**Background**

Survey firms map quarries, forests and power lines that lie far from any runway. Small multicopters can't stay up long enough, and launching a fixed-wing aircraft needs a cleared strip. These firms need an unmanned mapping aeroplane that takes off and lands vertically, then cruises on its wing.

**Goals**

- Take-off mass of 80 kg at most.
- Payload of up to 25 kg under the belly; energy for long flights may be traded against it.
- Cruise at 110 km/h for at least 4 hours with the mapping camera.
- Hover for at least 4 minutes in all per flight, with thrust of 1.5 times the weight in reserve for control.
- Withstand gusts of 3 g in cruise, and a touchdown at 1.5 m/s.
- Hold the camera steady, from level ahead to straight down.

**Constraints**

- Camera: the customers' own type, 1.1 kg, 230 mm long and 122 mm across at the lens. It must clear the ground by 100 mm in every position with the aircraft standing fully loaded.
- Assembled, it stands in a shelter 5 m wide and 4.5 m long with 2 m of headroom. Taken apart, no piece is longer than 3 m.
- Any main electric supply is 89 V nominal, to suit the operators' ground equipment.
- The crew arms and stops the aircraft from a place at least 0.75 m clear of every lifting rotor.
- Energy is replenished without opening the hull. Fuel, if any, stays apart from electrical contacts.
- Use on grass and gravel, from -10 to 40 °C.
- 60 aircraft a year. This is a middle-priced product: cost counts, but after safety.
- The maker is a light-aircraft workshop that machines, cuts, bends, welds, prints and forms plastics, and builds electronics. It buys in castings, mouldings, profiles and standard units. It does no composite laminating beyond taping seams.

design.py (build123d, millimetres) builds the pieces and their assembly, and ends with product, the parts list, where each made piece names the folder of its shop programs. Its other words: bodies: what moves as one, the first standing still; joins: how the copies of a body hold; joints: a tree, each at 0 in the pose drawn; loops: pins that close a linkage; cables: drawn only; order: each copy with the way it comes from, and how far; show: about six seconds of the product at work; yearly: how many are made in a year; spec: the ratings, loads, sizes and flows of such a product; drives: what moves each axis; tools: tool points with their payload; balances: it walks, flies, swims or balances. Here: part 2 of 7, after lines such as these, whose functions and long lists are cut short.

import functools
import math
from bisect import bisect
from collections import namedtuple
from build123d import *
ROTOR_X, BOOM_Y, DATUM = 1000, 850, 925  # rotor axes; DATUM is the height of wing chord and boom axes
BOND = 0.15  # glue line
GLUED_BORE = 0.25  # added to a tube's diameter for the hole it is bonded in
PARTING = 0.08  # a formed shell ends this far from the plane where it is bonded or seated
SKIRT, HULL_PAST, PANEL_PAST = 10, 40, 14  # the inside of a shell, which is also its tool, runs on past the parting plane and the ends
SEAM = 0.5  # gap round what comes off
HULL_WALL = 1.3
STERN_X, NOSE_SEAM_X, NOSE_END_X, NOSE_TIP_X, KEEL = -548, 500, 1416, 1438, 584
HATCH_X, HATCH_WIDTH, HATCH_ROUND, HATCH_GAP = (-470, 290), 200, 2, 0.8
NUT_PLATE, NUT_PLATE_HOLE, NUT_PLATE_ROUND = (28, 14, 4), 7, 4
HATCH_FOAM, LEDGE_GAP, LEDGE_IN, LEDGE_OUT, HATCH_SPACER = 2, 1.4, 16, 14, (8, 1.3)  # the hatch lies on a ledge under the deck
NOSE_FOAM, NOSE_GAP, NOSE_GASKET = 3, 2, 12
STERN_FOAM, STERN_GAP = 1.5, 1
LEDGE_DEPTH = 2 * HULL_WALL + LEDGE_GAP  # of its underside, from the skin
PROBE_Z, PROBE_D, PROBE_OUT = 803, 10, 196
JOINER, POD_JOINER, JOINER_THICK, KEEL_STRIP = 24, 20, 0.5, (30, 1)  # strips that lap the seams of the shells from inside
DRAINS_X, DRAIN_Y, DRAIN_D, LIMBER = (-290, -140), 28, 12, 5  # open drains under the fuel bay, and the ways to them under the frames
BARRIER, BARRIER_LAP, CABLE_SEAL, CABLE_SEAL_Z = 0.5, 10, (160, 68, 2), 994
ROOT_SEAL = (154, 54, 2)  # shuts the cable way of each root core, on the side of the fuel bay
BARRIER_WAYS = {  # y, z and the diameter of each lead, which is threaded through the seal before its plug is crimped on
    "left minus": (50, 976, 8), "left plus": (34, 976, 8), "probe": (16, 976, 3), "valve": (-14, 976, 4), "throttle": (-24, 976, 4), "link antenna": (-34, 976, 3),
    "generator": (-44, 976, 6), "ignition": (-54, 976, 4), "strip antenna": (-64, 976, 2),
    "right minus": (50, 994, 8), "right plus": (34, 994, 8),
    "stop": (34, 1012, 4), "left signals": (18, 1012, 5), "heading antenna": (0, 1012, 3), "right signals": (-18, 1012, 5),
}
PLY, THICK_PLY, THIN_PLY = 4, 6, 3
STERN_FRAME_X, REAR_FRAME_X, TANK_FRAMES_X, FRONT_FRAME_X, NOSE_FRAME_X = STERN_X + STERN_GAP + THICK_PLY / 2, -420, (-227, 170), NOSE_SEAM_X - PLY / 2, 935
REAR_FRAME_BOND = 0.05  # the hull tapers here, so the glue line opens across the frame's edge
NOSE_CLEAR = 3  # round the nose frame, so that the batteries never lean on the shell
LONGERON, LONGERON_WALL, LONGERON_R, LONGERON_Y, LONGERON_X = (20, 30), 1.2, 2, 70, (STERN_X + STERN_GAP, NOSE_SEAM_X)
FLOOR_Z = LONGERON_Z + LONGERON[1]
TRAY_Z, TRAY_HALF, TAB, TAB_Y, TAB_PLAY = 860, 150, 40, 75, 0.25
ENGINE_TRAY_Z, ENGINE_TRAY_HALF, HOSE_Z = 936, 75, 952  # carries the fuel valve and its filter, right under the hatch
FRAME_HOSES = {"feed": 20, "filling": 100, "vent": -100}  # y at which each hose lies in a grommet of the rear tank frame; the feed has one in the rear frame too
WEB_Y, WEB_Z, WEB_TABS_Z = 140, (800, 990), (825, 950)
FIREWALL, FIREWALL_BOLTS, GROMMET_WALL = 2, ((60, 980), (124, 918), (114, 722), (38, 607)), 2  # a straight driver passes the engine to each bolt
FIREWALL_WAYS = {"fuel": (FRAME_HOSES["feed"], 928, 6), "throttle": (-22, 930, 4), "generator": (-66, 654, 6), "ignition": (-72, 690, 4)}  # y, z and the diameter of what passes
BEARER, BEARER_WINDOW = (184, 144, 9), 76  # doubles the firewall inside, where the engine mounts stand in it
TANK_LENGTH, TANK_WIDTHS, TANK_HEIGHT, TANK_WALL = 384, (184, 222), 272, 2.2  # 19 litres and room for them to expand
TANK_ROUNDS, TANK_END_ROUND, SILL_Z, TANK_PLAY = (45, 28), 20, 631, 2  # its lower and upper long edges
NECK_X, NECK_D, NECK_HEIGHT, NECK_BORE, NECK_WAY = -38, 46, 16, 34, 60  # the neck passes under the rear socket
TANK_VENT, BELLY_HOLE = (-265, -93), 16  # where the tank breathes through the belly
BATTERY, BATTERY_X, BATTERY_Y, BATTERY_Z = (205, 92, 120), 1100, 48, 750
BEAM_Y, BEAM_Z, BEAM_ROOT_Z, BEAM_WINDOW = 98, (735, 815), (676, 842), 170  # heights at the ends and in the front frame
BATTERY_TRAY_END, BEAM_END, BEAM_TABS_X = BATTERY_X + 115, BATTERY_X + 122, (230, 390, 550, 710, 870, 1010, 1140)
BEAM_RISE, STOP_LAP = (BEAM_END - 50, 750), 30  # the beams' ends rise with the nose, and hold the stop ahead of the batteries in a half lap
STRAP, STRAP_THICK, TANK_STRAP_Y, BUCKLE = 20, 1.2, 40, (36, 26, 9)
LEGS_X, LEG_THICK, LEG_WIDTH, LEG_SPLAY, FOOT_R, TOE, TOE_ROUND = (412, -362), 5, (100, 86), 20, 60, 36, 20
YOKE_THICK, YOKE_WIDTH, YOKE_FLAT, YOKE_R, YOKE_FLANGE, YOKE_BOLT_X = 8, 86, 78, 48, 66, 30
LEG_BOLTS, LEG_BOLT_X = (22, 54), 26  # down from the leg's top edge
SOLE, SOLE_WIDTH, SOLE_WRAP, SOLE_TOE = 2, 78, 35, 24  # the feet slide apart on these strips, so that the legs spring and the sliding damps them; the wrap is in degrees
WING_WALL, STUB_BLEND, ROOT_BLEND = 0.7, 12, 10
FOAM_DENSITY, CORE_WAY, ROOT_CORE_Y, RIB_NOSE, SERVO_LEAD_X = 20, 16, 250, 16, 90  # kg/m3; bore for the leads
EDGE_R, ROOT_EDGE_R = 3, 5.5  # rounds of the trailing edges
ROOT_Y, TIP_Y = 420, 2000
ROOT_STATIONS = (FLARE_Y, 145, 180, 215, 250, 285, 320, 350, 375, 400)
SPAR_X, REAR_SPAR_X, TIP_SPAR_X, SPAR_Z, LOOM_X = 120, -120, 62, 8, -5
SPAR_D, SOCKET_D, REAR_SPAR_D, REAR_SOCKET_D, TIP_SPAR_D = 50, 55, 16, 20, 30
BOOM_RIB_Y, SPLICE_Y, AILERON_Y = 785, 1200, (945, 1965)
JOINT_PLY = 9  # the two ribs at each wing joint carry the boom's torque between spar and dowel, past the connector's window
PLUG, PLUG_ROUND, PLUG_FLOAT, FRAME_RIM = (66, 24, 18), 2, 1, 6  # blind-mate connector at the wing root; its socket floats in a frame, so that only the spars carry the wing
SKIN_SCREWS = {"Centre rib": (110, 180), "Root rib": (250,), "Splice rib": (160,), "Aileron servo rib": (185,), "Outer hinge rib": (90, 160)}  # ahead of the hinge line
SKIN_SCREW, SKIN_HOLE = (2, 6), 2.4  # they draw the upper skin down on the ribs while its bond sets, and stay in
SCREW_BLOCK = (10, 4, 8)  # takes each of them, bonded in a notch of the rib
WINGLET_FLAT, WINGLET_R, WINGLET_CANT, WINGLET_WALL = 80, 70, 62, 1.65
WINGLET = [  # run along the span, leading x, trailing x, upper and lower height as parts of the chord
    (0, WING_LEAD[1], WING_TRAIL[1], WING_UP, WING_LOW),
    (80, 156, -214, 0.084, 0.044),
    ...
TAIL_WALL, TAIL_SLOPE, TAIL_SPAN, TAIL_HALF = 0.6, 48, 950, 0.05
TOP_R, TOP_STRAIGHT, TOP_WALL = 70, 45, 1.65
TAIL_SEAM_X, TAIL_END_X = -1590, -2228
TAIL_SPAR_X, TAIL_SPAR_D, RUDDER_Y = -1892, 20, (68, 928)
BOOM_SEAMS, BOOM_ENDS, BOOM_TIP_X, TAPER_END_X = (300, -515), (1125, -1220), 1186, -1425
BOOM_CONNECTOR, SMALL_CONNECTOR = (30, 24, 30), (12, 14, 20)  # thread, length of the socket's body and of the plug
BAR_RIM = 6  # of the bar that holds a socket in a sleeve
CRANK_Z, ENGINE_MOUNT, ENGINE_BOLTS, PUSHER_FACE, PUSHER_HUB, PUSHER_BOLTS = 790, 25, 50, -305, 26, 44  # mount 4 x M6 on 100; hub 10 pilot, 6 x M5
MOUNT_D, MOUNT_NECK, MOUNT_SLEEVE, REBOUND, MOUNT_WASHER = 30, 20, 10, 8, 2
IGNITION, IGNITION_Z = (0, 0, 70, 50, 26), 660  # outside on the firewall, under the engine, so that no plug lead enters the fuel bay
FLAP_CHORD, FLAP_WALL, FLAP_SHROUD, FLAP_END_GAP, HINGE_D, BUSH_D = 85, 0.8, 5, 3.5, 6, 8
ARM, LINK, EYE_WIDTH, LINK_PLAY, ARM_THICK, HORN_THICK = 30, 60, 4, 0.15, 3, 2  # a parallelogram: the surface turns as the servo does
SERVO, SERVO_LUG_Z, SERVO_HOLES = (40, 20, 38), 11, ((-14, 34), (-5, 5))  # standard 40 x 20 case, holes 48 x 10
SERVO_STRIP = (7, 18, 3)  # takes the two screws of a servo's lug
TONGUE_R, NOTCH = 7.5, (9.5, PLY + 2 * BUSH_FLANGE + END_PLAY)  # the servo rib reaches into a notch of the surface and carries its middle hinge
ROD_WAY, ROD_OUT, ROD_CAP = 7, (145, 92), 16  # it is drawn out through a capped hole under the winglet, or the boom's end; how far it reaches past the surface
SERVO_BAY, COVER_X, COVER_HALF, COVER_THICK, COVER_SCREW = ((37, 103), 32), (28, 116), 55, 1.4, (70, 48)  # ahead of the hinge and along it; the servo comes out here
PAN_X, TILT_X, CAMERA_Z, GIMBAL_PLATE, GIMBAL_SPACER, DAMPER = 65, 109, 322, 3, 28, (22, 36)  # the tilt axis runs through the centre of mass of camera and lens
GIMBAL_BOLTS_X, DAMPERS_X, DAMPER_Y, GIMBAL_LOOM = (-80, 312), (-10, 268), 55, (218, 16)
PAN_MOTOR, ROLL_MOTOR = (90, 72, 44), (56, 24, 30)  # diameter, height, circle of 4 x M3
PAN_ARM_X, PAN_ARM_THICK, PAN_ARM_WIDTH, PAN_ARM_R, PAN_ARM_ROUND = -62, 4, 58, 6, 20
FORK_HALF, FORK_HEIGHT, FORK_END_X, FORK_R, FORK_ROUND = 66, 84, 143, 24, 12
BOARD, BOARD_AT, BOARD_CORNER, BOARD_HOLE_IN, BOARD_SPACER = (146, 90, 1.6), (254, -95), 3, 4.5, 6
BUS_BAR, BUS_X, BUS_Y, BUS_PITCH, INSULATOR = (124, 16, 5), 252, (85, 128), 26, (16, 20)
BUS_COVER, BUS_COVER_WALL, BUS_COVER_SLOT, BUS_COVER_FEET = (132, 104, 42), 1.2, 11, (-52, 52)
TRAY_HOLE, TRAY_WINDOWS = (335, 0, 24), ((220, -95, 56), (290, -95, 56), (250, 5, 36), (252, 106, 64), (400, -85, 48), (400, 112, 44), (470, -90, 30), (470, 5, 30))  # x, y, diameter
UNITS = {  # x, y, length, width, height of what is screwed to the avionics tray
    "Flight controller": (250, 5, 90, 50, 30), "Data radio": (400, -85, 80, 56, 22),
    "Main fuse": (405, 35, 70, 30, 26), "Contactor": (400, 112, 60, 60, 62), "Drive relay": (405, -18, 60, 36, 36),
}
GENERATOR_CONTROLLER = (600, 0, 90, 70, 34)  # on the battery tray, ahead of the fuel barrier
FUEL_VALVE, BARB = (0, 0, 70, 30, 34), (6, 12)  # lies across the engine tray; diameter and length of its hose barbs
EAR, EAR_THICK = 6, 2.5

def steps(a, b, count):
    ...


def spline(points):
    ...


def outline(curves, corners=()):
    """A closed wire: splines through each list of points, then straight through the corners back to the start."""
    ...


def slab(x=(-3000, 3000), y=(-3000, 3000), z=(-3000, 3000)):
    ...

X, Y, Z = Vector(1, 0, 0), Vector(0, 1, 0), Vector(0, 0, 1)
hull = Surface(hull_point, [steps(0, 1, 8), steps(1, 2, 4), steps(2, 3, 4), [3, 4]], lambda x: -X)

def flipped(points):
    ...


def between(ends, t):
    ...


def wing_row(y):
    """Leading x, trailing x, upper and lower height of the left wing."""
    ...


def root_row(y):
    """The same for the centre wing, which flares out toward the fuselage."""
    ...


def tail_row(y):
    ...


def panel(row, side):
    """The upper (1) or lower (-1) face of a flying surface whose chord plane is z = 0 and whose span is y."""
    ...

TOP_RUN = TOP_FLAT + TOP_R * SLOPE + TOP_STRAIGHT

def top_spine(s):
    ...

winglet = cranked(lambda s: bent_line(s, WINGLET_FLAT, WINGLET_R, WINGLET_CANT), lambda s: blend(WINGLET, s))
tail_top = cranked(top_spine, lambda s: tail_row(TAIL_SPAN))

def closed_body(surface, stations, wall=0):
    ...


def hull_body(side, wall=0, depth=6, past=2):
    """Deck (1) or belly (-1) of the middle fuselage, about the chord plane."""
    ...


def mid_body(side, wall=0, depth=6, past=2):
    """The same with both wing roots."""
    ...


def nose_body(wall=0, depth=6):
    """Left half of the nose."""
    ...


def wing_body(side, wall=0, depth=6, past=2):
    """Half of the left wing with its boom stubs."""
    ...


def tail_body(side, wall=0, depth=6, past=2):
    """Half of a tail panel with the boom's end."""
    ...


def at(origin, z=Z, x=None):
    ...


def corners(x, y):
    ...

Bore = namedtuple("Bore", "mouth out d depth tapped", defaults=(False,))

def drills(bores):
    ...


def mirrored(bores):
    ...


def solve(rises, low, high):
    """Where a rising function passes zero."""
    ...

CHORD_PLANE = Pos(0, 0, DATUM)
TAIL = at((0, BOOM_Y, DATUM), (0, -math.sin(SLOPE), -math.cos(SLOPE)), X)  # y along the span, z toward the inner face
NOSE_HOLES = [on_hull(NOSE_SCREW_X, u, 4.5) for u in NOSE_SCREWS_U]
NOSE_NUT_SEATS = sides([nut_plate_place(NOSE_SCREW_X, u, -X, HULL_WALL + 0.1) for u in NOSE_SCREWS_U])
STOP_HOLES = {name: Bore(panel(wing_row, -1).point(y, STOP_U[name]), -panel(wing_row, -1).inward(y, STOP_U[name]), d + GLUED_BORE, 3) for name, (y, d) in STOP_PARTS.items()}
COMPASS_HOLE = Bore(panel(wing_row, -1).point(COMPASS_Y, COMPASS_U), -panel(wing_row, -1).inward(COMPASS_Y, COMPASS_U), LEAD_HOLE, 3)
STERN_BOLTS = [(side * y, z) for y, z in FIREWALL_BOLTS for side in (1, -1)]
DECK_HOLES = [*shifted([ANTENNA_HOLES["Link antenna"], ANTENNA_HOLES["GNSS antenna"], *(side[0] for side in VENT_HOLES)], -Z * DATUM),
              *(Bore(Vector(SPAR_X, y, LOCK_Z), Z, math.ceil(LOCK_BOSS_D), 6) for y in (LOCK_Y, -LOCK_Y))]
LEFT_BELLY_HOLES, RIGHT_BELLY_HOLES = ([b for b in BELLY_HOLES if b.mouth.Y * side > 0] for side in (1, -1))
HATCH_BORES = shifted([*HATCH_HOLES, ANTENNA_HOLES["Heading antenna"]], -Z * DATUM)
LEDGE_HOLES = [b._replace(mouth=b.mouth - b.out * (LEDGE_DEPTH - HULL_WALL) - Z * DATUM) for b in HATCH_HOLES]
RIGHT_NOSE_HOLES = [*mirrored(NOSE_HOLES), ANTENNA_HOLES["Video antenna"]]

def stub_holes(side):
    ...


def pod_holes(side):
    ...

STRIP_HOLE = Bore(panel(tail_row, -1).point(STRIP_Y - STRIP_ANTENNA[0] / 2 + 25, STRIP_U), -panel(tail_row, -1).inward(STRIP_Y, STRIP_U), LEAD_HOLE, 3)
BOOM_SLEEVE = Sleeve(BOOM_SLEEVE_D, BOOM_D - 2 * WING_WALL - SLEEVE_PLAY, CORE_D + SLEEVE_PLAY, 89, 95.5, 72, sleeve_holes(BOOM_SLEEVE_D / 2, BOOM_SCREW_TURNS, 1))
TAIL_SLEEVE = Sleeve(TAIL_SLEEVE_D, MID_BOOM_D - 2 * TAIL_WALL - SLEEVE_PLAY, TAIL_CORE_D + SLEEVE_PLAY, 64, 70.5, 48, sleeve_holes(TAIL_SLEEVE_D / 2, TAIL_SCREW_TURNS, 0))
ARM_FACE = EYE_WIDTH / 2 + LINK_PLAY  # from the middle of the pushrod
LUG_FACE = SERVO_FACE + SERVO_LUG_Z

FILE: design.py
class Flying:
    """A wing or tail panel with a control surface whose hinge runs parallel to the trailing edge."""

    def __init__(self, row, wall, place, ends, side):
        self.row, self.wall, self.place, self.ends, self.side = row, wall, place, ends, side
        self.along = Vector(row(1000)[1] - row(0)[1], 1000, 0).normalized()
        self.ahead = self.along.cross(Z)
        self.servo_y = between(ends, 0.5)
        horn_y = self.servo_y - side * (LUG_FACE + PLY / 2) * self.along.Y
        top, bottom = (self.skin(horn_y, 0, s, 0, FLAP_CHORD) for s in (1, -1))
        self.height, self.nose = (top + bottom) / 2, round((top - bottom) / 2 - 0.2, 1)
        self.length = (ends[1] - ends[0]) / self.along.Y
        self.web_face = self.nose + 2.5
        self.linkage = at(self.hinge(horn_y), Z * side, self.ahead)
        self.cover = self.linkage * Pos(0, ARM_FACE, 0)
        self.flank = math.asin((self.nose - EDGE_R) / math.hypot(FLAP_CHORD - EDGE_R, self.height)) + side * math.atan(self.height / (FLAP_CHORD - EDGE_R))
        self.surface = at(self.hinge(self.servo_y), self.ahead.cross(Z), self.ahead)
        self.horn_seat = Rot(0, -math.degrees(self.flank), 0) * Pos(0, 0, self.nose + BOND)  # on the surface's flank, seen from the linkage

    def skin(self, y, forward, side, wall, chord=FLAP_CHORD):
        """Height of a face, so far in front of the hinge."""
        surface, x = panel(self.row, side), self.row(y)[1] + (chord + forward) / self.along.Y
        return surface.inset(y, solve(lambda u: x - surface.inset(y, u, wall).X, 0.05, 1), wall).Z

    def hinge(self, y):
        return Vector(self.row(y)[1] + FLAP_CHORD / self.along.Y, y, self.height)

    def station(self, y, square=False):
        """A rib's plane: x forward from the hinge, y up from the chord."""
        ahead = X if square else self.ahead
        return Plane(self.hinge(y) - Z * self.height, x_dir=ahead, z_dir=ahead.cross(Z))

    def cover_line(self, x):
        """Height of the skin in the servo cover's own frame."""
        return self.side * (self.skin(self.cover.position.Y, x, self.side, 0) - self.height)

    def cover_seats(self):
        """On the skin, under the cover's two screws."""
        x, y = COVER_SCREW
        return [at((x, side * y, self.cover_line(x)), (self.cover_line(x - 0.5) - self.cover_line(x + 0.5), 0, 1)) for side in (1, -1)]

    def end_rib_y(self, k):
        return self.ends[k] + (k - 0.5) * PLY * self.along.Y


WING = Flying(wing_row, WING_WALL, CHORD_PLANE, AILERON_Y, -1)
FIN = Flying(tail_row, TAIL_WALL, TAIL, RUDDER_Y, 1)


def cover_holes(flying, side):
    """In the skin that carries the servo cover."""
    return [Bore(seat.origin, seat.z_dir, 4.5, 3) for seat in (Plane(flying.cover * s) for s in flying.cover_seats()) if side == flying.side]


# A rib's panel, station, thickness, whether it stands square to the span, its kind, and the (x, height, diameter) of what passes through it.
Rib = namedtuple("Rib", "panel y thick square kind passes")
MAIN, REAR, OUTER, FIN_SPAR = (SPAR_X, SPAR_Z, SPAR_D), (REAR_SPAR_X, SPAR_Z, REAR_SPAR_D), (TIP_SPAR_X, SPAR_Z, TIP_SPAR_D), (TAIL_SPAR_X, 0, TAIL_SPAR_D)
RIBS = {
    "Centre rib": Rib(WING, ROOT_Y - SEAM - JOINT_PLY / 2, JOINT_PLY, True, "plug", [(SPAR_X, SPAR_Z, SOCKET_D), (REAR_SPAR_X, SPAR_Z, REAR_SOCKET_D)]),
    "Root rib": Rib(WING, ROOT_Y + JOINT_PLY / 2, JOINT_PLY, True, "plug", [MAIN, REAR]),
    "Boom rib": Rib(WING, BOOM_RIB_Y, PLY, True, "full", [MAIN, REAR]),
    "Inner hinge rib": Rib(WING, WING.end_rib_y(0), PLY, False, "hinge", [MAIN, REAR, OUTER]),
    "Splice rib": Rib(WING, SPLICE_Y, THICK_PLY, False, "short", [MAIN, OUTER]),
    "Aileron servo rib": Rib(WING, WING.servo_y, PLY, False, "servo", [OUTER]),
    "Outer hinge rib": Rib(WING, WING.end_rib_y(1), PLY, False, "hinge", [OUTER]),
    "Tip rib": Rib(WING, TIP_Y - PLY / 2, PLY, True, "end", [OUTER]),
    "Tail root rib": Rib(FIN, FIN.end_rib_y(0), PLY, False, "hinge", [FIN_SPAR]),
    "Tail servo rib": Rib(FIN, FIN.servo_y, PLY, False, "servo", [FIN_SPAR]),
    "Tail hinge rib": Rib(FIN, FIN.end_rib_y(1), PLY, False, "hinge", [FIN_SPAR]),
    "Tail top rib": Rib(FIN, TAIL_SPAN - PLY / 2, PLY, True, "end", [FIN_SPAR]),
}
TAIL_LOOM_X = -1985


def screw_spots(name):
    """Where the skin screws of a rib stand on the skin, seen from the rib."""
    flying, y, _, square, *_ = RIBS[name]
    plane, surface = flying.station(y, square), panel(root_row if y < ROOT_Y else flying.row, 1)

    def top(x):
        p = plane.from_local_coords((x, 0))
        return Vector(x, surface.point(p.Y, solve(lambda u: p.X - surface.point(p.Y, u).X, 0, 1)).Z)

    return [at(top(x), Z, top(x + 1) - top(x - 1)) for x in SKIN_SCREWS.get(name, ())]


def screw_holes(*ribs):
    """The same in the left wing's skin."""
    planes = [Plane(WING.station(RIBS[name].y, RIBS[name].square).location * spot) for name in ribs for spot in screw_spots(name)]
    return [Bore(p.origin, p.y_dir, SKIN_HOLE, HULL_WALL + 1) for p in planes]


ROOT_SCREW_HOLES, WING_SCREW_HOLES = screw_holes("Centre rib"), screw_holes(*list(SKIN_SCREWS)[1:])
DECK_HOLES += ROOT_SCREW_HOLES + mirrored(ROOT_SCREW_HOLES)

SPLAY = math.radians(LEG_SPLAY)
LEG_DOWN, LEG_OUT = Vector(0, math.sin(SPLAY), -math.cos(SPLAY)), Vector(0, math.cos(SPLAY), math.sin(SPLAY))
YOKE_CENTRE = Vector(0, YOKE_FLAT, KEEL - YOKE_THICK - YOKE_R)  # of the bend
LEG_TOP = YOKE_CENTRE + LEG_OUT * (YOKE_R + YOKE_THICK)  # on the leg's inner face
LEG_LENGTH = (LEG_TOP.Z - SOLE - (FOOT_R + LEG_THICK) * (1 - math.sin(SPLAY))) / math.cos(SPLAY)
LEG_HOLES = [(x, s) for s in LEG_BOLTS for x in (LEG_BOLT_X, -LEG_BOLT_X)]

UPPER_PLATE_Z = KEEL - GIMBAL_SPACER - GIMBAL_PLATE / 2
LOWER_PLATE_Z = UPPER_PLATE_Z - DAMPER[1] - GIMBAL_PLATE
PAN_ARM_Z = LOWER_PLATE_Z - GIMBAL_PLATE / 2 - PAN_MOTOR[1]  # its upper face
FORK_X = PAN_ARM_X + ROLL_MOTOR[1]  # its back
CRADLE_Y = FORK_HALF - ROLL_MOTOR[1]  # its outer face
DAMPERS = [(x, y) for x in DAMPERS_X for y in (DAMPER_Y, -DAMPER_Y)]
GIMBAL_BOX = (190, 0, 100, 70, 26)
BOARD_HOLES = corners(BOARD[0] / 2 - BOARD_HOLE_IN, BOARD[1] / 2 - BOARD_HOLE_IN)
INSULATORS = [(BUS_X + k * 2 * BUS_PITCH, y) for y in BUS_Y for k in (-1, 1)]
TRAY_TOP = TRAY_Z + PLY
BUS_Z = TRAY_TOP + INSULATOR[1]
TANK_BAY = (TANK_FRAMES_X[0] + THICK_PLY / 2, TANK_FRAMES_X[1] - PLY / 2)
TANK_X, TANK_Z = between(TANK_BAY, 0.5), FLOOR_Z + PLY
TANK_TOP, TANK_LIFT = TANK_Z + TANK_HEIGHT, SILL_Z + TANK_PLAY - TANK_Z
BARRIER_X = TANK_BAY[1] - BOND / 2 - BARRIER  # its back
VALVE = at((between((REAR_FRAME_X, TANK_FRAMES_X[0]), 0.5), 0, ENGINE_TRAY_Z + PLY), Z, Y)
IGNITION_SEAT = at((STERN_X - FIREWALL, 0, IGNITION_Z), -X, Y)


def ears(unit):
    x, y, length, *_ = unit
    return [(x + k * (length / 2 + EAR), y) for k in (-1, 1)]


TRAY_EARS = [p for unit in UNITS.values() for p in ears(unit)]
BUS_MIDDLE = between(BUS_Y, 0.5)
COVER_EARS = [(BUS_X + x, BUS_MIDDLE - BUS_COVER[1] / 2 - EAR) for x in BUS_COVER_FEET]
STOP_X = BATTERY_X + BATTERY[0] / 2 + 2 + THICK_PLY / 2
FRONT_BOARD_HOLES = [(BOARD_AT[0] + x, BOARD_AT[1] + y) for x, y in BOARD_HOLES]


# ================================================================ shells
def half_space(side, **limits):
    return slab(z=(PARTING, 1000) if side > 0 else (-1000, -PARTING), **limits)


def hatch_opening(grown=0):
    with BuildSketch() as sketch:
        with Locations((between(HATCH_X, 0.5), 0)):
            RectangleRounded(HATCH_X[1] - HATCH_X[0] + 2 * grown, HATCH_WIDTH + 2 * grown, HATCH_ROUND)
    return sketch.sketch


def trims(flying, side):
    """What the router takes out of a skin: the bay of the control surface, and the opening over the servo."""
    bay = Plane((flying.hinge(between(flying.ends, 0.5)) - Z * flying.height), x_dir=flying.ahead, z_dir=Z)
    (back, front), half = SERVO_BAY
    middle = (flying.cover * Pos((back + front) / 2, 0, 0)).position
    with BuildSketch() as sketch:
        with Locations(bay.location * Pos(FLAP_SHROUD - (FLAP_CHORD + 20) / 2, 0)):
            RectangleRounded(FLAP_CHORD + 20, flying.length, 3)
        if side == flying.side:
            with Locations(at((middle.X, middle.Y, 0), Z, flying.ahead)):
                RectangleRounded(front - back, 2 * half, 3)
    return sketch.sketch


# The belly has a bonded seam along the keel
@functools.cache
def mid_shell(side):
    """The deck (1) or the left half of the belly (-1)."""
    with BuildPart() as shell:
        add(mid_body(side))
        add(half_space(side, x=(STERN_X + PARTING, NOSE_SEAM_X), y=(SEAM - ROOT_Y if side > 0 else PARTING, ROOT_Y - SEAM)), mode=Mode.INTERSECT)
        add(mid_body(side, HULL_WALL, SKIRT, HULL_PAST), mode=Mode.SUBTRACT)
        if side > 0:
            extrude(hatch_opening(), 300, mode=Mode.SUBTRACT)
    return shell.part


def make_deck():
    return finished(mid_shell(1), DECK_HOLES)


def make_left_belly():
    return finished(mid_shell(-1), LEFT_BELLY_HOLES)


def make_right_belly():
    return finished(mid_shell(-1), RIGHT_BELLY_HOLES, True)


def make_hatch():
    with BuildPart() as hatch:
        add(slab(x=(HATCH_X[0] + HATCH_GAP, HATCH_X[1] - HATCH_GAP), y=(HATCH_GAP - HATCH_WIDTH / 2, HATCH_WIDTH / 2 - HATCH_GAP), z=(10, 300)))
        add(hull_body(1), mode=Mode.INTERSECT)
        add(hull_body(1, HULL_WALL, SKIRT, HULL_PAST), mode=Mode.SUBTRACT)
        add(drills(HATCH_BORES), mode=Mode.SUBTRACT)
    return hatch.part


def hatch_rim(inner, outer, top, bottom, holes=(), bar=0):
    """A band under the hatch's edge: its edges are measured from the opening's, its faces from the skin. A bar of that width crosses over the front tank frame."""
    with BuildSketch() as opening:
        add(hatch_opening(inner))
        if bar:
            with Locations((TANK_FRAMES_X[1], 0)):
                Rectangle(bar, HATCH_WIDTH, mode=Mode.SUBTRACT)
    with BuildPart() as rim:
        add(slab(x=(HATCH_X[0] - outer, HATCH_X[1] + outer), y=(-HATCH_WIDTH / 2 - outer, HATCH_WIDTH / 2 + outer), z=(10, 300)))
        add(hull_body(1, top), mode=Mode.INTERSECT)
        add(hull_body(1, bottom, SKIRT, HULL_PAST), mode=Mode.SUBTRACT)
        extrude(opening.sketch, 300, mode=Mode.SUBTRACT)
        if holes:
            add(drills(holes), mode=Mode.SUBTRACT)
    return rim.part


def make_hatch_ledge():
    return hatch_rim(-LEDGE_IN, LEDGE_OUT, LEDGE_DEPTH - HULL_WALL, LEDGE_DEPTH, LEDGE_HOLES)


@functools.cache
def nose_shell():
    with BuildPart() as shell:
        add(nose_body())
        add(slab(x=(NOSE_SEAM_X + NOSE_GAP, NOSE_END_X), y=(PARTING, 1000)), mode=Mode.INTERSECT)
        add(nose_body(HULL_WALL, SKIRT), mode=Mode.SUBTRACT)
    return shell.part


def finished(shell, holes, right=False):
    """A shell with its jig-drilled holes; right mirrors it first."""
    with BuildPart() as piece:
        add(shell)
        if right:
            mirror(about=Plane.XZ, mode=Mode.REPLACE)
        add(drills(holes), mode=Mode.SUBTRACT)
    return piece.part


def make_left_nose():
    return finished(nose_shell(), NOSE_HOLES)


def make_right_nose():
    return finished(nose_shell(), RIGHT_NOSE_HOLES, True)


def hull_wire(x, wall=0):
    top, flank, bilge, floor = hull.curves(x, wall)
    top[0].Y = floor[1].Y = 0
    keel = [floor, flipped(floor)] if floor[0].Z - floor[1].Z > 0.01 else [[floor[0], *flipped(floor[:1])]]
    return outline([flipped(top) + top[1:], flank, bilge, *keel, flipped(bilge), flipped(flank)])


def make_nose_tip():
    with BuildPart() as tip:
        add(Solid.make_loft([hull_wire(x) for x in steps(NOSE_END_X + BOND, NOSE_TIP_X, 4)]))
        with BuildSketch(Plane.YZ.offset(NOSE_END_X + BOND)):  # a spigot round the probe
            with Locations((0, PROBE_Z)):
                Circle(14)
        extrude(amount=-20)
        add(drills([Bore(Vector(NOSE_TIP_X, 0, PROBE_Z), X, PROBE_D + BOND, 60)]), mode=Mode.SUBTRACT)
    return tip.part


@functools.cache
def flying_shell(body, flying, side, **limits):
    with BuildPart() as shell:
        add(body(side))
        add(half_space(side, **limits), mode=Mode.INTERSECT)
        add(body(side, flying.wall, SKIRT, PANEL_PAST), mode=Mode.SUBTRACT)
        extrude(trims(flying, side), 100, both=True, mode=Mode.SUBTRACT)
    return shell.part


def wing_skin(side, right):
    shell = flying_shell(wing_body, WING, side, x=BOOM_SEAMS[::-1], y=(ROOT_Y, TIP_Y - PARTING))
    return finished(shell, wing_holes(side, right), right)


def wing_holes(side, right):
    holes = stub_holes(side) + cover_holes(WING, side) + WING_SCREW_HOLES * (side > 0)
    return mirrored(holes + [COMPASS_HOLE] * (side < 0)) if right else holes + list(STOP_HOLES.values()) * (side < 0)


def tail_holes(side, right):
    holes = pod_holes(side) + cover_holes(FIN, side)
    return mirrored(holes + [STRIP_HOLE] * (side < 0)) if right else holes


def tail_skin(side, right):
    return finished(flying_shell(tail_body, FIN, side, x=(-3000, TAIL_SEAM_X), y=(-100, TAIL_SPAN)), tail_holes(side, right), right)


def make_left_upper_skin():
    return wing_skin(1, False)


def make_right_upper_skin():
    return wing_skin(1, True)


def make_left_lower_skin():
    return wing_skin(-1, False)


def make_right_lower_skin():
    return wing_skin(-1, True)


def make_left_inner_tail_skin():
    return tail_skin(1, False)


def make_right_inner_tail_skin():
    return tail_skin(1, True)


def make_left_outer_tail_skin():
    return tail_skin(-1, False)


def make_right_outer_tail_skin():
    return tail_skin(-1, True)


# ---------------------------------------------------------------- closed mouldings
def rod_exit():
    """Square to the winglet's underside, where the line of the aileron's hinge rod leaves it."""
    x = WING.hinge(AILERON_Y[1] + ROD_OUT[0] + ROD_CAP / 2).X
    under = lambda s: solve(lambda u: winglet.point(s, u).X - x, 3, 4)
    s = solve(lambda s: winglet.inset(s, under(s), WINGLET_WALL / 2).Z - WING.height, WINGLET_FLAT, WINGLET_FLAT + WINGLET_R)
    return Bore(winglet.point(s, under(s)), -winglet.inward(s, under(s)), ROD_CAP, 4)


WINGLET_HOLES = [Bore(Vector(TIP_SPAR_X, 0, SPAR_Z), -Y, TIP_SPAR_D + GLUED_BORE, 4), Bore(WING.hinge(TIP_Y) - Y * TIP_Y, -WING.along, ROD_WAY, 4), rod_exit()]
TOP_HOLES = [Bore(top_spine(s)[0] + X * TAIL_SPAR_X, top_spine(s)[1] * math.copysign(1, s), TAIL_SPAR_D + GLUED_BORE, 4) for s in (TOP_RUN - BOND, BOND - TOP_RUN)]
NECK_HOLE = Bore(Vector(NECK_X, 0, TANK_HEIGHT + NECK_HEIGHT), Z, NECK_BORE, 6)


@functools.cache
def winglet_body(wall=0):
    return closed_body(winglet, [*steps(wall, WINGLET[-1][0] - 16, 16), WINGLET[-1][0] - 8, WINGLET[-1][0] - wall], wall)


@functools.cache
def tail_top_body(wall=0):
    return closed_body(tail_top, steps(wall + BOND - TOP_RUN, TOP_RUN - BOND - wall, 36), wall)


def tank_section(wall=0):
    """Seen from ahead, standing on y = 0; it narrows downward with the hull."""
    (low, high), top = (width / 2 - wall for width in TANK_WIDTHS), TANK_HEIGHT - wall
    with BuildSketch() as sketch:
        Polygon((-low, wall), (low, wall), (high, top), (-high, top), align=None)
        for end, radius in zip((0, -1), TANK_ROUNDS):
            fillet(sketch.vertices().group_by(Axis.Y)[end], radius - wall)
    return sketch.sketch


def tank_body(wall=0):
    with BuildPart() as tank:
        extrude(Plane.YZ * tank_section(wall), TANK_LENGTH / 2 - wall, both=True)
        fillet(tank.edges().filter_by(Plane.YZ), TANK_END_ROUND - wall)
        with BuildSketch(Plane.XY.offset(TANK_HEIGHT - 10)):
            with Locations((NECK_X, 0)):
                Circle(NECK_D / 2 - wall)
        extrude(amount=10 + NECK_HEIGHT - wall)
    return tank.part


def hollow(outside, inside):
    with BuildPart() as shell:
        add(outside)
        add(inside, mode=Mode.SUBTRACT)
    return shell.part


def make_left_winglet():
    return finished(hollow(winglet_body(), winglet_body(WINGLET_WALL)), WINGLET_HOLES)


def make_right_winglet():
    return finished(hollow(winglet_body(), winglet_body(WINGLET_WALL)), mirrored(WINGLET_HOLES), True)


def make_tail_top():
    return finished(hollow(tail_top_body(), tail_top_body(TOP_WALL)), TOP_HOLES)


def make_tank():
    return finished(hollow(tank_body(), tank_body(TANK_WALL)), [NECK_HOLE])


# ================================================================ flat pieces, all symmetric about z = 0
def plate(sketch, thick):
    with BuildPart() as piece:
        extrude(sketch, thick / 2, both=True)
    return piece.part


def hull_section(x, wall):
    """The hull's section, seen from ahead: its x is the aircraft's y, its y the height."""
    return Plane.YZ.offset(x).to_local_coords(Face(hull_wire(x, wall)))


def nut_plate_ways():
    """Room for the nose's nut plates, which cross the seam just under the skin."""
    with BuildSketch() as sketch:
        for seat in map(Plane, NOSE_NUT_SEATS):
            middle = seat.from_local_coords((NUT_PLATE_HOLE / 2, 0, 0.8))
            with Locations(at((middle.Y, middle.Z, 0), Z, (seat.y_dir.Y, seat.y_dir.Z, 0))):
                Rectangle(NUT_PLATE[1] + 0.5, NUT_PLATE[2] + 2)
    return sketch.sketch


def slots(width, height, y, *heights):
    """For tabs of that section, on both sides."""
    with BuildSketch() as sketch:
        with Locations(*((side * y, z) for z in heights for side in (1, -1))):
            Rectangle(width + TAB_PLAY, height + TAB_PLAY)
    return sketch.sketch


def holes_at(d, *places):
    with BuildSketch() as sketch:
        with Locations(*places):
            Circle(d / 2)
    return sketch.sketch


def window(width, low, high):
    return rounded((-width / 2, width / 2), (low, high), min(35, (high - low) / 2 - 1))


def flank_windows(*places):
    with BuildSketch() as sketch:
        with Locations(*((side * y, z) for y, z in places for side in (1, -1))):
            SlotOverall(*FLANK_WINDOW, rotation=90)
    return sketch.sketch


def tank_way(neck_way=(NECK_WAY, TANK_TOP + TANK_LIFT + NECK_HEIGHT + TANK_PLAY)):
    """The lifted tank passes, and its neck in a notch of that width and height."""
    (width, top), shoulder = neck_way, TANK_TOP + TANK_LIFT
    with BuildSketch() as sketch:
        add(Pos(0, TANK_Z + TANK_LIFT) * tank_section(-TANK_PLAY))
        add(rounded((-width / 2, width / 2), (shoulder - 20, top), 12))
    return sketch.sketch


def keel_way(limber=0):
    """The keel strip passes; in the fuel bay, so does what has to drain."""
    return Pos(0, KEEL + HULL_WALL) * centred(KEEL_STRIP[0] + 2 * BOND, 2 * (KEEL_STRIP[1] + BOND + limber), 0.1)


def longeron_ways():
    with BuildSketch() as sketch:
        with Locations((LONGERON_Y, FLOOR_Z + BOND), (-LONGERON_Y, FLOOR_Z + BOND)):
            Rectangle(LONGERON[0] + 2 * BOND, 2 * LONGERON[1], align=(Align.CENTER, Align.MAX))
    return sketch.sketch


def ledge_way(face, bar=False):
    """The hatch's ledge lies on the frame; a bar stands up between its two sides, level with it, to carry the seal across."""
    with BuildSketch() as sketch:
        with Locations((0, hull.point(face, 0).Z)):
            Rectangle(HATCH_WIDTH + 2 * LEDGE_OUT + 2, 150)
        add(hull_section(face, LEDGE_DEPTH + BOND), mode=Mode.SUBTRACT)
        if bar:
            with BuildSketch(mode=Mode.SUBTRACT):
                add(hull_section(face, LEDGE_DEPTH - HULL_WALL))
                Rectangle(HATCH_WIDTH - 2 * (LEDGE_IN + BOND), 3000, mode=Mode.INTERSECT)
    return sketch.sketch


def with_root_ears(section, faces):
    """A frame's outline, carried on through both wing roots to their cores."""
    def inside(y, side):
        surface, wall = panel(root_row, side), HULL_WALL + BOND
        return DATUM + min((surface.inset(y, solve(lambda u: x - surface.inset(y, u, wall).X, 0.05, 1), wall).Z for x in faces), key=abs)

    tip = ROOT_CORE_Y - BOND
    upper, lower = ([Vector(y, inside(y, side)) for y in steps(ROOT_STATIONS[1], tip, 6)] for side in (1, -1))
    with BuildSketch() as sketch:
        add(Face(Wire([spline(upper), spline([upper[-1], lower[-1]]), spline(lower[::-1]), spline([lower[0], upper[0]])])))
        mirror(about=Plane.YZ)
        add(section)
        fillet([v for v in sketch.vertices() if ROOT_STATIONS[1] < abs(v.X) < tip - 1 and lower[0].Y - 1 < v.Y < upper[0].Y], ROOT_BLEND)
    return sketch.sketch


def frame(x, thick, *cuts, gap=BOND):
    """A fuselage frame: the hull's section, less these sketches."""
    face, sealed = x + math.copysign(thick / 2, x - 300), x == TANK_FRAMES_X[1]  # the smaller of its two faces
    section = hull_section(face, HULL_WALL + gap)
    with BuildSketch() as sketch:
        add(with_root_ears(section, (x - thick / 2, x + thick / 2)) if sealed else section)
        if HATCH_X[0] < x < HATCH_X[1]:
            add(ledge_way(face, sealed), mode=Mode.SUBTRACT)
        for cut in cuts:
            add(cut, mode=Mode.SUBTRACT)
    return plate(sketch.sketch, thick)


NOSE_SOCKET_Z, FLANK_WINDOW = 1056, (112, 40)
STERN_NOTCH = (84, 948)  # width and top of the way for the neck, the fuel hose and the throttle's lead
LOWER_WINDOW, UPPER_WINDOW = (BEAM_WINDOW, 650, TRAY_Z - 18), (232, TRAY_TOP + 16, 1034)  # width, bottom and top, in the two frames of the avionics bay
LOOM_WINDOWS = (190, 966, 1024), (150, 966, 1004)  # in the rear tank frame and the rear frame
ENGINE_TABS_Y, BEAM_TAB_Z = ENGINE_TRAY_HALF - TAB / 2, between(BEAM_Z, 0.5)


def engine_tray_slots():
    return slots(TAB, PLY, ENGINE_TABS_Y, ENGINE_TRAY_Z + PLY / 2)


def avionics_bay_cuts():
    return [window(*LOWER_WINDOW), window(*UPPER_WINDOW), slots(TAB, PLY, TAB_Y, TRAY_Z + PLY / 2), longeron_ways()]


def beam_ways(low, high):
    """Both nose beams pass, and the battery tray between them."""
    return [slots(PLY, high - low, BEAM_Y, (low + high) / 2), slots(BEAM_Y, PLY, BEAM_Y / 2, BATTERY_Z - PLY / 2)]


def make_stern_frame():
    return frame(STERN_FRAME_X, THICK_PLY, tank_way(STERN_NOTCH), longeron_ways(), holes_at(6.6, *STERN_BOLTS))


def make_rear_frame():
    return frame(REAR_FRAME_X, THICK_PLY, tank_way(), window(*LOOM_WINDOWS[1]), engine_tray_slots(), longeron_ways(), keel_way(LIMBER),
                 holes_at(6 + 2 * GROMMET_WALL, (FRAME_HOSES["feed"], HOSE_Z)), gap=REAR_FRAME_BOND)


def make_rear_tank_frame():
    return frame(TANK_FRAMES_X[0], THICK_PLY, tank_way(), window(*LOOM_WINDOWS[0]), engine_tray_slots(), slots(PLY, TAB, WEB_Y, *WEB_TABS_Z), longeron_ways(), keel_way(LIMBER),
                 holes_at(6 + 2 * GROMMET_WALL, *((y, HOSE_Z) for y in FRAME_HOSES.values())))


def make_front_tank_frame():
    return frame(TANK_FRAMES_X[1], PLY, *avionics_bay_cuts(), slots(PLY, TAB, WEB_Y, *WEB_TABS_Z), slots(PLY, TAB, BEAM_Y, BEAM_TAB_Z), keel_way())


def make_front_frame():
    return frame(FRONT_FRAME_X, PLY, *avionics_bay_cuts(), *beam_ways(*BEAM_ROOT_Z), flank_windows((142, 782), (158, 936)), nut_plate_ways(),
                 holes_at(SMALL_CONNECTOR[0] + GLUED_BORE, (0, NOSE_SOCKET_Z)))


def make_nose_frame():
    """The nose slides over it; it is cut back at the keel, and open at the top for the nose's seam strip, hoses and lead."""
    top = hull.point(NOSE_FRAME_X, 0).Z
    return frame(NOSE_FRAME_X, PLY, window(BEAM_WINDOW, LOWER_WINDOW[1], top - 62), *beam_ways(*BEAM_Z), flank_windows((134, 830)),
                 rounded((-150, 150), (KEEL - 20, KEEL + 10), 1), rounded((-30, 30), (top - 35, top + 35), 8), gap=NOSE_CLEAR)


BEAM_WINDOWS = ((270, 782, 90, 34), (410, 788, 90, 44), (410, 720, 70, 20), (600, 790, 90, 44), (590, 718, 80, 20), (730, 786, 90, 38), (850, 782, 80, 32),
                (1010, 782, 90, 30), (1130, 782, 90, 30))  # x, z, length, height

def make_nose_beam():
    """Stands in the front frame, is held down by the front tank frame, and carries the battery tray."""
    (low, high), back = BEAM_Z, TANK_FRAMES_X[1] + PLY / 2
    lower, upper = ([(back, end), (FRONT_FRAME_X - 10, root), (FRONT_FRAME_X + 10, root), (NOSE_FRAME_X - 10, end)] for end, root in zip(BEAM_Z, BEAM_ROOT_Z))
    with BuildSketch() as sketch:
        Polygon(*lower, (BEAM_RISE[0], low), (BEAM_END, BEAM_RISE[1]), (BEAM_END, high), *upper[::-1], align=None)
        fillet(sketch.vertices().group_by(Axis.X)[-1], 4)
        with Locations((STOP_X, high)):
            Rectangle(THICK_PLY + TAB_PLAY, 2 * STOP_LAP, mode=Mode.SUBTRACT)
        for x, z, length, height in BEAM_WINDOWS:
            with Locations((x, z)):
                SlotOverall(length, height, mode=Mode.SUBTRACT)
        with Locations((TANK_FRAMES_X[1], BEAM_TAB_Z)):
            Rectangle(PLY, TAB)
        with Locations(*((x, BATTERY_Z - PLY / 2) for x in BEAM_TABS_X)):
            Rectangle(TAB + TAB_PLAY, PLY + TAB_PLAY, mode=Mode.SUBTRACT)
    return plate(sketch.sketch, PLY)


def make_battery_stop():
    """Stands across the nose beams, just ahead of both batteries."""
    with BuildSketch() as sketch:
        add(rounded((PLY / 2 + BOND - BEAM_Y, BEAM_Y - PLY / 2 - BOND), (BATTERY_Z, BEAM_Z[1]), 3))
        add(rounded((-BEAM_Y - 10, BEAM_Y + 10), (BEAM_Z[1] - STOP_LAP, BEAM_Z[1]), 3))
    return plate(sketch.sketch, THICK_PLY)


def make_fuel_barrier():
    """Laps both windows of the front tank frame, and the slots of its tabs."""
    half = UPPER_WINDOW[0] / 2 + BARRIER_LAP
    with BuildSketch() as sketch:
        add(rounded((-half, half), (LOWER_WINDOW[1] - BARRIER_LAP, UPPER_WINDOW[2] + BARRIER_LAP), 40))
        with Locations((0, CABLE_SEAL_Z)):
            RectangleRounded(CABLE_SEAL[0] - 16, CABLE_SEAL[1] - 16, 6, mode=Mode.SUBTRACT)
    return plate(sketch.sketch, BARRIER)


def make_cable_seal():
    """Shuts the barrier's window, and grips each lead in a hole of its own."""
    return drilled_plate(Pos(0, CABLE_SEAL_Z) * centred(*CABLE_SEAL[:2], 10), CABLE_SEAL[2], [(d, [(y, z)]) for y, z, d in BARRIER_WAYS.values()])


def root_seal(side, fourth):
    """Shuts the cable way to a wing's socket, and grips each of its four leads in a hole of its own."""
    leads = ((f"{side} plus", PLUS_X), (f"{side} minus", MINUS_X), (f"{side} signals", LOOM_X), (fourth, LOOM_X + 7))
    return drilled_plate(Pos(LOOM_X, LOOM_Z) * centred(*ROOT_SEAL[:2], 10), ROOT_SEAL[2], [(BARRIER_WAYS[name][2], [(x, LOOM_Z)]) for name, x in leads])


def make_left_root_seal():
    return root_seal("left", "stop")


def make_right_root_seal():
    return root_seal("right", "strip antenna")


def make_keel_strip():
    with BuildSketch() as sketch:
        add(rounded((STERN_FRAME_X + THICK_PLY, FRONT_FRAME_X - PLY), (-KEEL_STRIP[0] / 2, KEEL_STRIP[0] / 2), 3))
        with Locations(GIMBAL_LOOM):  # clears the grommet
            Circle(BELLY_HOLE / 2 + 2, mode=Mode.SUBTRACT)
    return plate(sketch.sketch, KEEL_STRIP[1])


def socket_bar(size, connector):
    """Lies across the mouth of a sleeve, and holds the socket of that seam."""
    with BuildSketch() as sketch:
        Circle(size.spigot / 2 - BOND)
        Rectangle(size.spigot, connector[0] + 2 * BAR_RIM, mode=Mode.INTERSECT)
        Circle((connector[0] + GLUED_BORE) / 2, mode=Mode.SUBTRACT)
    return plate(sketch.sketch, PLY)


def make_boom_bar():
    return socket_bar(BOOM_SLEEVE, BOOM_CONNECTOR)


def make_tail_bar():
    return socket_bar(TAIL_SLEEVE, SMALL_CONNECTOR)


def make_nose_gasket():
    """Sticks on the hull's rim and the front frame; the nose's rim presses into it."""
    with BuildSketch() as sketch:
        add(hull_section(NOSE_SEAM_X, 0))
        add(hull_section(NOSE_SEAM_X, NOSE_GASKET), mode=Mode.SUBTRACT)
        for seat in map(Plane, NOSE_NUT_SEATS):
            middle = seat.from_local_coords((NUT_PLATE_HOLE / 2, 0, NUT_PLATE[2] / 2 - NOSE_GASKET / 2 + 0.1))
            with Locations(at((middle.Y, middle.Z, 0), Z, (seat.y_dir.Y, seat.y_dir.Z, 0))):
                Rectangle(NUT_PLATE[1] + 0.5, NOSE_GASKET, mode=Mode.SUBTRACT)
    return plate(sketch.sketch, NOSE_FOAM)


def make_stern_gasket():
    """Lies under the firewall; a washer in each hole takes the screw's force."""
    with BuildSketch() as sketch:
        add(hull_section(STERN_X, HULL_WALL + SEAM))
        add(tank_way(STERN_NOTCH), mode=Mode.SUBTRACT)
        with Locations(*STERN_BOLTS):
            Circle(5.25, mode=Mode.SUBTRACT)
    return plate(sketch.sketch, STERN_FOAM)


MOUNT_HOLES = [(y, CRANK_Z + z) for y, z in corners(ENGINE_BOLTS, ENGINE_BOLTS)]


def make_firewall():
    with BuildSketch() as sketch:
        add(hull_section(STERN_X, 0))
        for d, places in ((5.5, STERN_BOLTS), (MOUNT_NECK, MOUNT_HOLES), (3.4, [(y, IGNITION_Z) for y, _ in ears(IGNITION)]),
                          *((d + 2 * GROMMET_WALL, [(y, z)]) for y, z, d in FIREWALL_WAYS.values())):
            with Locations(*places):
                Circle(d / 2, mode=Mode.SUBTRACT)
    return plate(sketch.sketch, FIREWALL)


def make_engine_bearer():
    return drilled_plate(Pos(0, CRANK_Z) * centred(*BEARER[:2], 16), BEARER[2], [(MOUNT_NECK, MOUNT_HOLES), (BEARER_WINDOW, [(0, CRANK_Z)])])


def make_spar_web():
    """Hands the wing's lift from the two sockets to the tank frames; the post between its windows carries a chock."""
    (back, front), (low, high) = TANK_BAY, WEB_Z
    with BuildSketch() as sketch:
        with Locations((TANK_X, (low + high) / 2)):
            Rectangle(front - back, high - low)
        with Locations(*(((TANK_FRAMES_X[0] - THICK_PLY / 2 + front + PLY) / 2, z) for z in WEB_TABS_Z)):
            Rectangle(front - back + THICK_PLY + PLY, TAB)
        for x, d in ((SPAR_X, SOCKET_D), (REAR_SPAR_X, REAR_SOCKET_D), (LOOM_X, 48)):
            with Locations((x, DATUM + SPAR_Z)):
                Circle((d + GLUED_BORE) / 2, mode=Mode.SUBTRACT)
        with Locations(*((TANK_X + way * 96, low + 50) for way in (1, -1))):
            SlotOverall(120, 56, mode=Mode.SUBTRACT)
    return plate(sketch.sketch, PLY)


def tray(ends, walls, half, tab_y, holes):
    """Between two frames of the given thicknesses, with two tabs into each."""
    back, front = ends[0] + walls[0] / 2, ends[1] - walls[1] / 2
    with BuildSketch() as sketch:
        with Locations(((back + front) / 2, 0)):
            Rectangle(front - back, 2 * half)
        with Locations(*(((back - walls[0] + front + walls[1]) / 2, y) for y in (tab_y, -tab_y))):
            Rectangle(front - back + sum(walls), TAB)
        for d, places in holes:
            with Locations(*places):
                Circle(d / 2, mode=Mode.SUBTRACT)
    return plate(sketch.sketch, PLY)


def make_avionics_tray():
    return tray((TANK_FRAMES_X[1], FRONT_FRAME_X), (PLY, PLY), TRAY_HALF, TAB_Y,
                [(3.4, TRAY_EARS + COVER_EARS + FRONT_BOARD_HOLES), (4.5, INSULATORS), *((d, [(x, y)]) for x, y, d in (TRAY_HOLE, *TRAY_WINDOWS))])


def make_engine_tray():
    x = VALVE.position.X
    return tray((REAR_FRAME_X, TANK_FRAMES_X[0]), (THICK_PLY, THICK_PLY), ENGINE_TRAY_HALF, ENGINE_TABS_Y,
                [(3.4, [(x, y) for y, _ in ears(FUEL_VALVE)]), (56, [(x + dx, y) for dx, y in corners(52, 34)])])


def strap_slots(middle, length, strap_y):
    """For two straps round a load of that length."""
    with BuildSketch() as sketch:
        with Locations(*((middle + x, y) for x, y in corners((length + STRAP_THICK) / 2, strap_y))):
            SlotOverall(STRAP + 6, 4, rotation=90)
    return sketch.sketch


def make_tank_floor():
    """The straps pass round its ends, in notches."""
    half = LONGERON_Y + LONGERON[0] / 2
    with BuildSketch() as sketch:
        add(rounded((TANK_BAY[0] + BOND, TANK_BAY[1] - BOND), (-half, half), 8))
        with Locations(*((TANK_X + x, y) for x, y in corners(TANK_LENGTH / 2 + 5, TANK_STRAP_Y))):
            Rectangle(10, STRAP + 4, mode=Mode.SUBTRACT)
        with Locations(*((TANK_X + way * TANK_LENGTH / 4, 0) for way in (1, -1))):
            SlotOverall(TANK_LENGTH / 2 - 40, 50, mode=Mode.SUBTRACT)
    return plate(sketch.sketch, PLY)


def make_battery_tray():
    """Runs the whole length between the nose beams, from the front tank frame on, and braces them sideways."""
    half, tabs = BEAM_Y - PLY / 2, BEAM_TABS_X
    with BuildSketch() as sketch:
        add(rounded((TANK_FRAMES_X[1] + PLY / 2 + SEAM, BATTERY_TRAY_END), (-half, half), 18))
        with Locations(*((x, 0) for x in tabs)):
            Rectangle(TAB, 2 * (half + PLY))
        add(strap_slots(BATTERY_X, BATTERY[0], BATTERY_Y), mode=Mode.SUBTRACT)
        with Locations(*((between(tabs[k:], 0.5), 0) for k in (0, 1, 3))):
            RectangleRounded(120, 140, 40, mode=Mode.SUBTRACT)
        with Locations(*((x, 0) for x in (tabs[0] - 18, tabs[3] - 20, tabs[4] + 68))):
            SlotOverall(130, 44, rotation=90, mode=Mode.SUBTRACT)
        with Locations(*((BATTERY_X, y) for y in (BATTERY_Y, -BATTERY_Y))):
            SlotOverall(BATTERY[0] - 60, 48, mode=Mode.SUBTRACT)
        with Locations(GENERATOR_CONTROLLER[:2]):  # air to the controller's base
            Circle(28, mode=Mode.SUBTRACT)
        with Locations(*ears(GENERATOR_CONTROLLER)):
            Circle(1.7, mode=Mode.SUBTRACT)
    return plate(sketch.sketch, PLY)


RIB_WINDOWS = {**dict.fromkeys(("Centre rib", "Root rib"), ((206, 11, 76, 40),)), "Boom rib": ((198, 9, 62, 34), (-180, 5, 60, 14))}  # x, z, length, height


def rib_reach(name):
    """From the hinge to the front of a rib that stands in a slot of a core; the core's nose runs on past it."""
    flying, y, *_, passes = RIBS[name]
    return max(x + d / 2 for x, _, d in passes) + RIB_NOSE - flying.hinge(y).X


def rib_depth(name):
    """How far a rib's edge lies under the skin."""
    return (HULL_WALL if name == "Centre rib" else RIBS[name].panel.wall) + BOND


def rib(name):
    flying, y, thick, square, kind, passes = RIBS[name]
    plane, wall = flying.station(y, square), rib_depth(name)
    slant = plane.x_dir.Y / plane.x_dir.X
    on_rib = lambda x: (x - plane.origin.X) / plane.x_dir.X
    curves = []
    for side in (1, -1):
        surface, points = panel(flying.row, side), []
        for u in steps(0, 0.985, 18):
            station = y + thick / 2 + slant * (surface.point(y, u).X - plane.origin.X)
            p = surface.inset(station, u, wall)
            points.append(Vector(on_rib(p.X), p.Z if u else 0))
        curves.append(points[::-side])
    curves[0][-1] = curves[1][0] = Vector(min(curves[0][-1].X, curves[1][0].X), 0)
    with BuildSketch() as sketch:
        add(Face(outline(curves)))
        if kind in ("short", "servo"):  # ends on the hinge web
            with Locations((flying.web_face + THIN_PLY + BOND, 0)):
                Rectangle(300, 200, align=(Align.MAX, Align.CENTER), mode=Mode.SUBTRACT)
            with Locations((rib_reach(name), 0)):
                Rectangle(300, 200, align=(Align.MIN, Align.CENTER), mode=Mode.SUBTRACT)
        if kind == "servo":
            with Locations((0, flying.height)):
                Circle(TONGUE_R)
                Rectangle(flying.web_face + 2 * THIN_PLY, 2 * TONGUE_R, align=(Align.MIN, Align.CENTER))
        for x, z, d in passes:
            with Locations((on_rib(x), z)):
                Circle((d / plane.x_dir.X + thick * abs(slant) + GLUED_BORE) / 2, mode=Mode.SUBTRACT)
        if kind in ("hinge", "servo") or name == "Tip rib":  # seat of the hinge bush, or the way for the hinge rod
            with Locations((0, flying.height)):
                Circle(BUSH_D / 2, mode=Mode.SUBTRACT)
        if kind == "servo":
            with Locations((LINK + SERVO[0] / 4, flying.height)):
                Rectangle(SERVO[0] + 0.6, SERVO[1] + 0.6, mode=Mode.SUBTRACT)
            with Locations(*((LINK + x, flying.height + z) for x in SERVO_HOLES[0] for z in SERVO_HOLES[1])):
                Circle(1.6, mode=Mode.SUBTRACT)
            if flying is WING:
                with Locations((on_rib(LOOM_X), SPAR_Z)):
                    Circle(CORE_WAY / 2, mode=Mode.SUBTRACT)
        elif kind == "plug":
            rim = 2 * FRAME_RIM * (name == "Centre rib") + BOND
            with Locations((on_rib(LOOM_X), SPAR_Z)):
                RectangleRounded(PLUG[0] + rim, PLUG[1] + rim, PLUG_ROUND, mode=Mode.SUBTRACT)
        elif kind != "end" and name != "Tail hinge rib":  # the way for the cables; none runs out to that rib
            with Locations((on_rib(LOOM_X - 20), SPAR_Z) if flying is WING else (on_rib(TAIL_LOOM_X), 0)):
                SlotOverall(*((100, 30 if y < AILERON_Y[1] else 20) if flying is WING else (50, 14)), mode=Mode.SUBTRACT)
        for x, z, length, height in RIB_WINDOWS.get(name, ()):
            with Locations((on_rib(x), z)):
                SlotOverall(length, height, mode=Mode.SUBTRACT)
        for spot in screw_spots(name):
            with Locations(spot):
                Rectangle(SCREW_BLOCK[0] + BOND, 2 * (wall + SCREW_BLOCK[2] + BOND / 2), mode=Mode.SUBTRACT)
    return plate(sketch.sketch, thick)


def make_centre_rib():
    return rib("Centre rib")


def make_root_rib():
    return rib("Root rib")


def make_boom_rib():
    return rib("Boom rib")


def make_inner_hinge_rib():
    return rib("Inner hinge rib")


def make_splice_rib():
    return rib("Splice rib")


def make_aileron_servo_rib():
    return rib("Aileron servo rib")


def make_outer_hinge_rib():
    return rib("Outer hinge rib")


def make_tip_rib():
    return rib("Tip rib")


def make_tail_root_rib():
    return rib("Tail root rib")


def make_tail_servo_rib():
    return rib("Tail servo rib")


def make_tail_hinge_rib():
    return rib("Tail hinge rib")


def make_tail_top_rib():
    return rib("Tail top rib")


def hinge_web(flying):
    """Closes the panel in front of its control surface; x runs along the hinge."""
    half = flying.length / 2 - BOND
    height = lambda k, side: flying.skin(flying.ends[k], flying.web_face, side, flying.wall + BOND)
    with BuildSketch() as sketch:
        Polygon((-half, height(0, -1)), (half, height(1, -1)), (half, height(1, 1)), (-half, height(0, 1)), align=None)
        with Locations((0, flying.height)):
            Rectangle(PLY + TAB_PLAY, 2 * TONGUE_R + TAB_PLAY, mode=Mode.SUBTRACT)
    return plate(sketch.sketch, THIN_PLY)


def make_wing_web():
    return hinge_web(WING)


def make_tail_web():
    return hinge_web(FIN)


def drilled_plate(outline_, thick, holes):
    with BuildPart() as piece:
        extrude(outline_, thick / 2, both=True)
        for d, places in holes:
            with Locations(*places):
                Hole(d / 2)
    return piece.part


def rounded(x, y, radius):
    """A rectangle from its two x and two y."""
    with BuildSketch() as sketch:
        with Locations((between(x, 0.5), between(y, 0.5))):
            RectangleRounded(x[1] - x[0], y[1] - y[0], radius)
    return sketch.sketch


def centred(length, width, radius):
    return rounded((-length / 2, length / 2), (-width / 2, width / 2), radius)


NUT_PLATE_TAP = Bore(Vector(-NUT_PLATE_HOLE, 0, NUT_PLATE[2] / 2), Z, 4, NUT_PLATE[2], True)
SERVO_STRIP_TAPS = [Bore(Vector(0, y, SERVO_STRIP[2] / 2), Z, 3, SERVO_STRIP[2], True) for y in SERVO_HOLES[1]]
BUS_TAPS = [Bore(Vector(k * BUS_PITCH, 0, BUS_BAR[2] / 2), Z, 5, BUS_BAR[2], True) for k in (-1, 0, 1)]


def make_nut_plate():
    return finished(plate(centred(*NUT_PLATE[:2], NUT_PLATE_ROUND), NUT_PLATE[2]), [NUT_PLATE_TAP])


def make_servo_strip():
    return finished(plate(centred(*SERVO_STRIP[:2], 2), SERVO_STRIP[2]), SERVO_STRIP_TAPS)


def make_bus_bar():
    return finished(drilled_plate(centred(*BUS_BAR[:2], 4), BUS_BAR[2], [(4.5, [(k * 2 * BUS_PITCH, 0) for k in (-1, 1)])]), BUS_TAPS)


def disc(d):
    with BuildSketch() as sketch:
        Circle(d / 2)
    return sketch.sketch
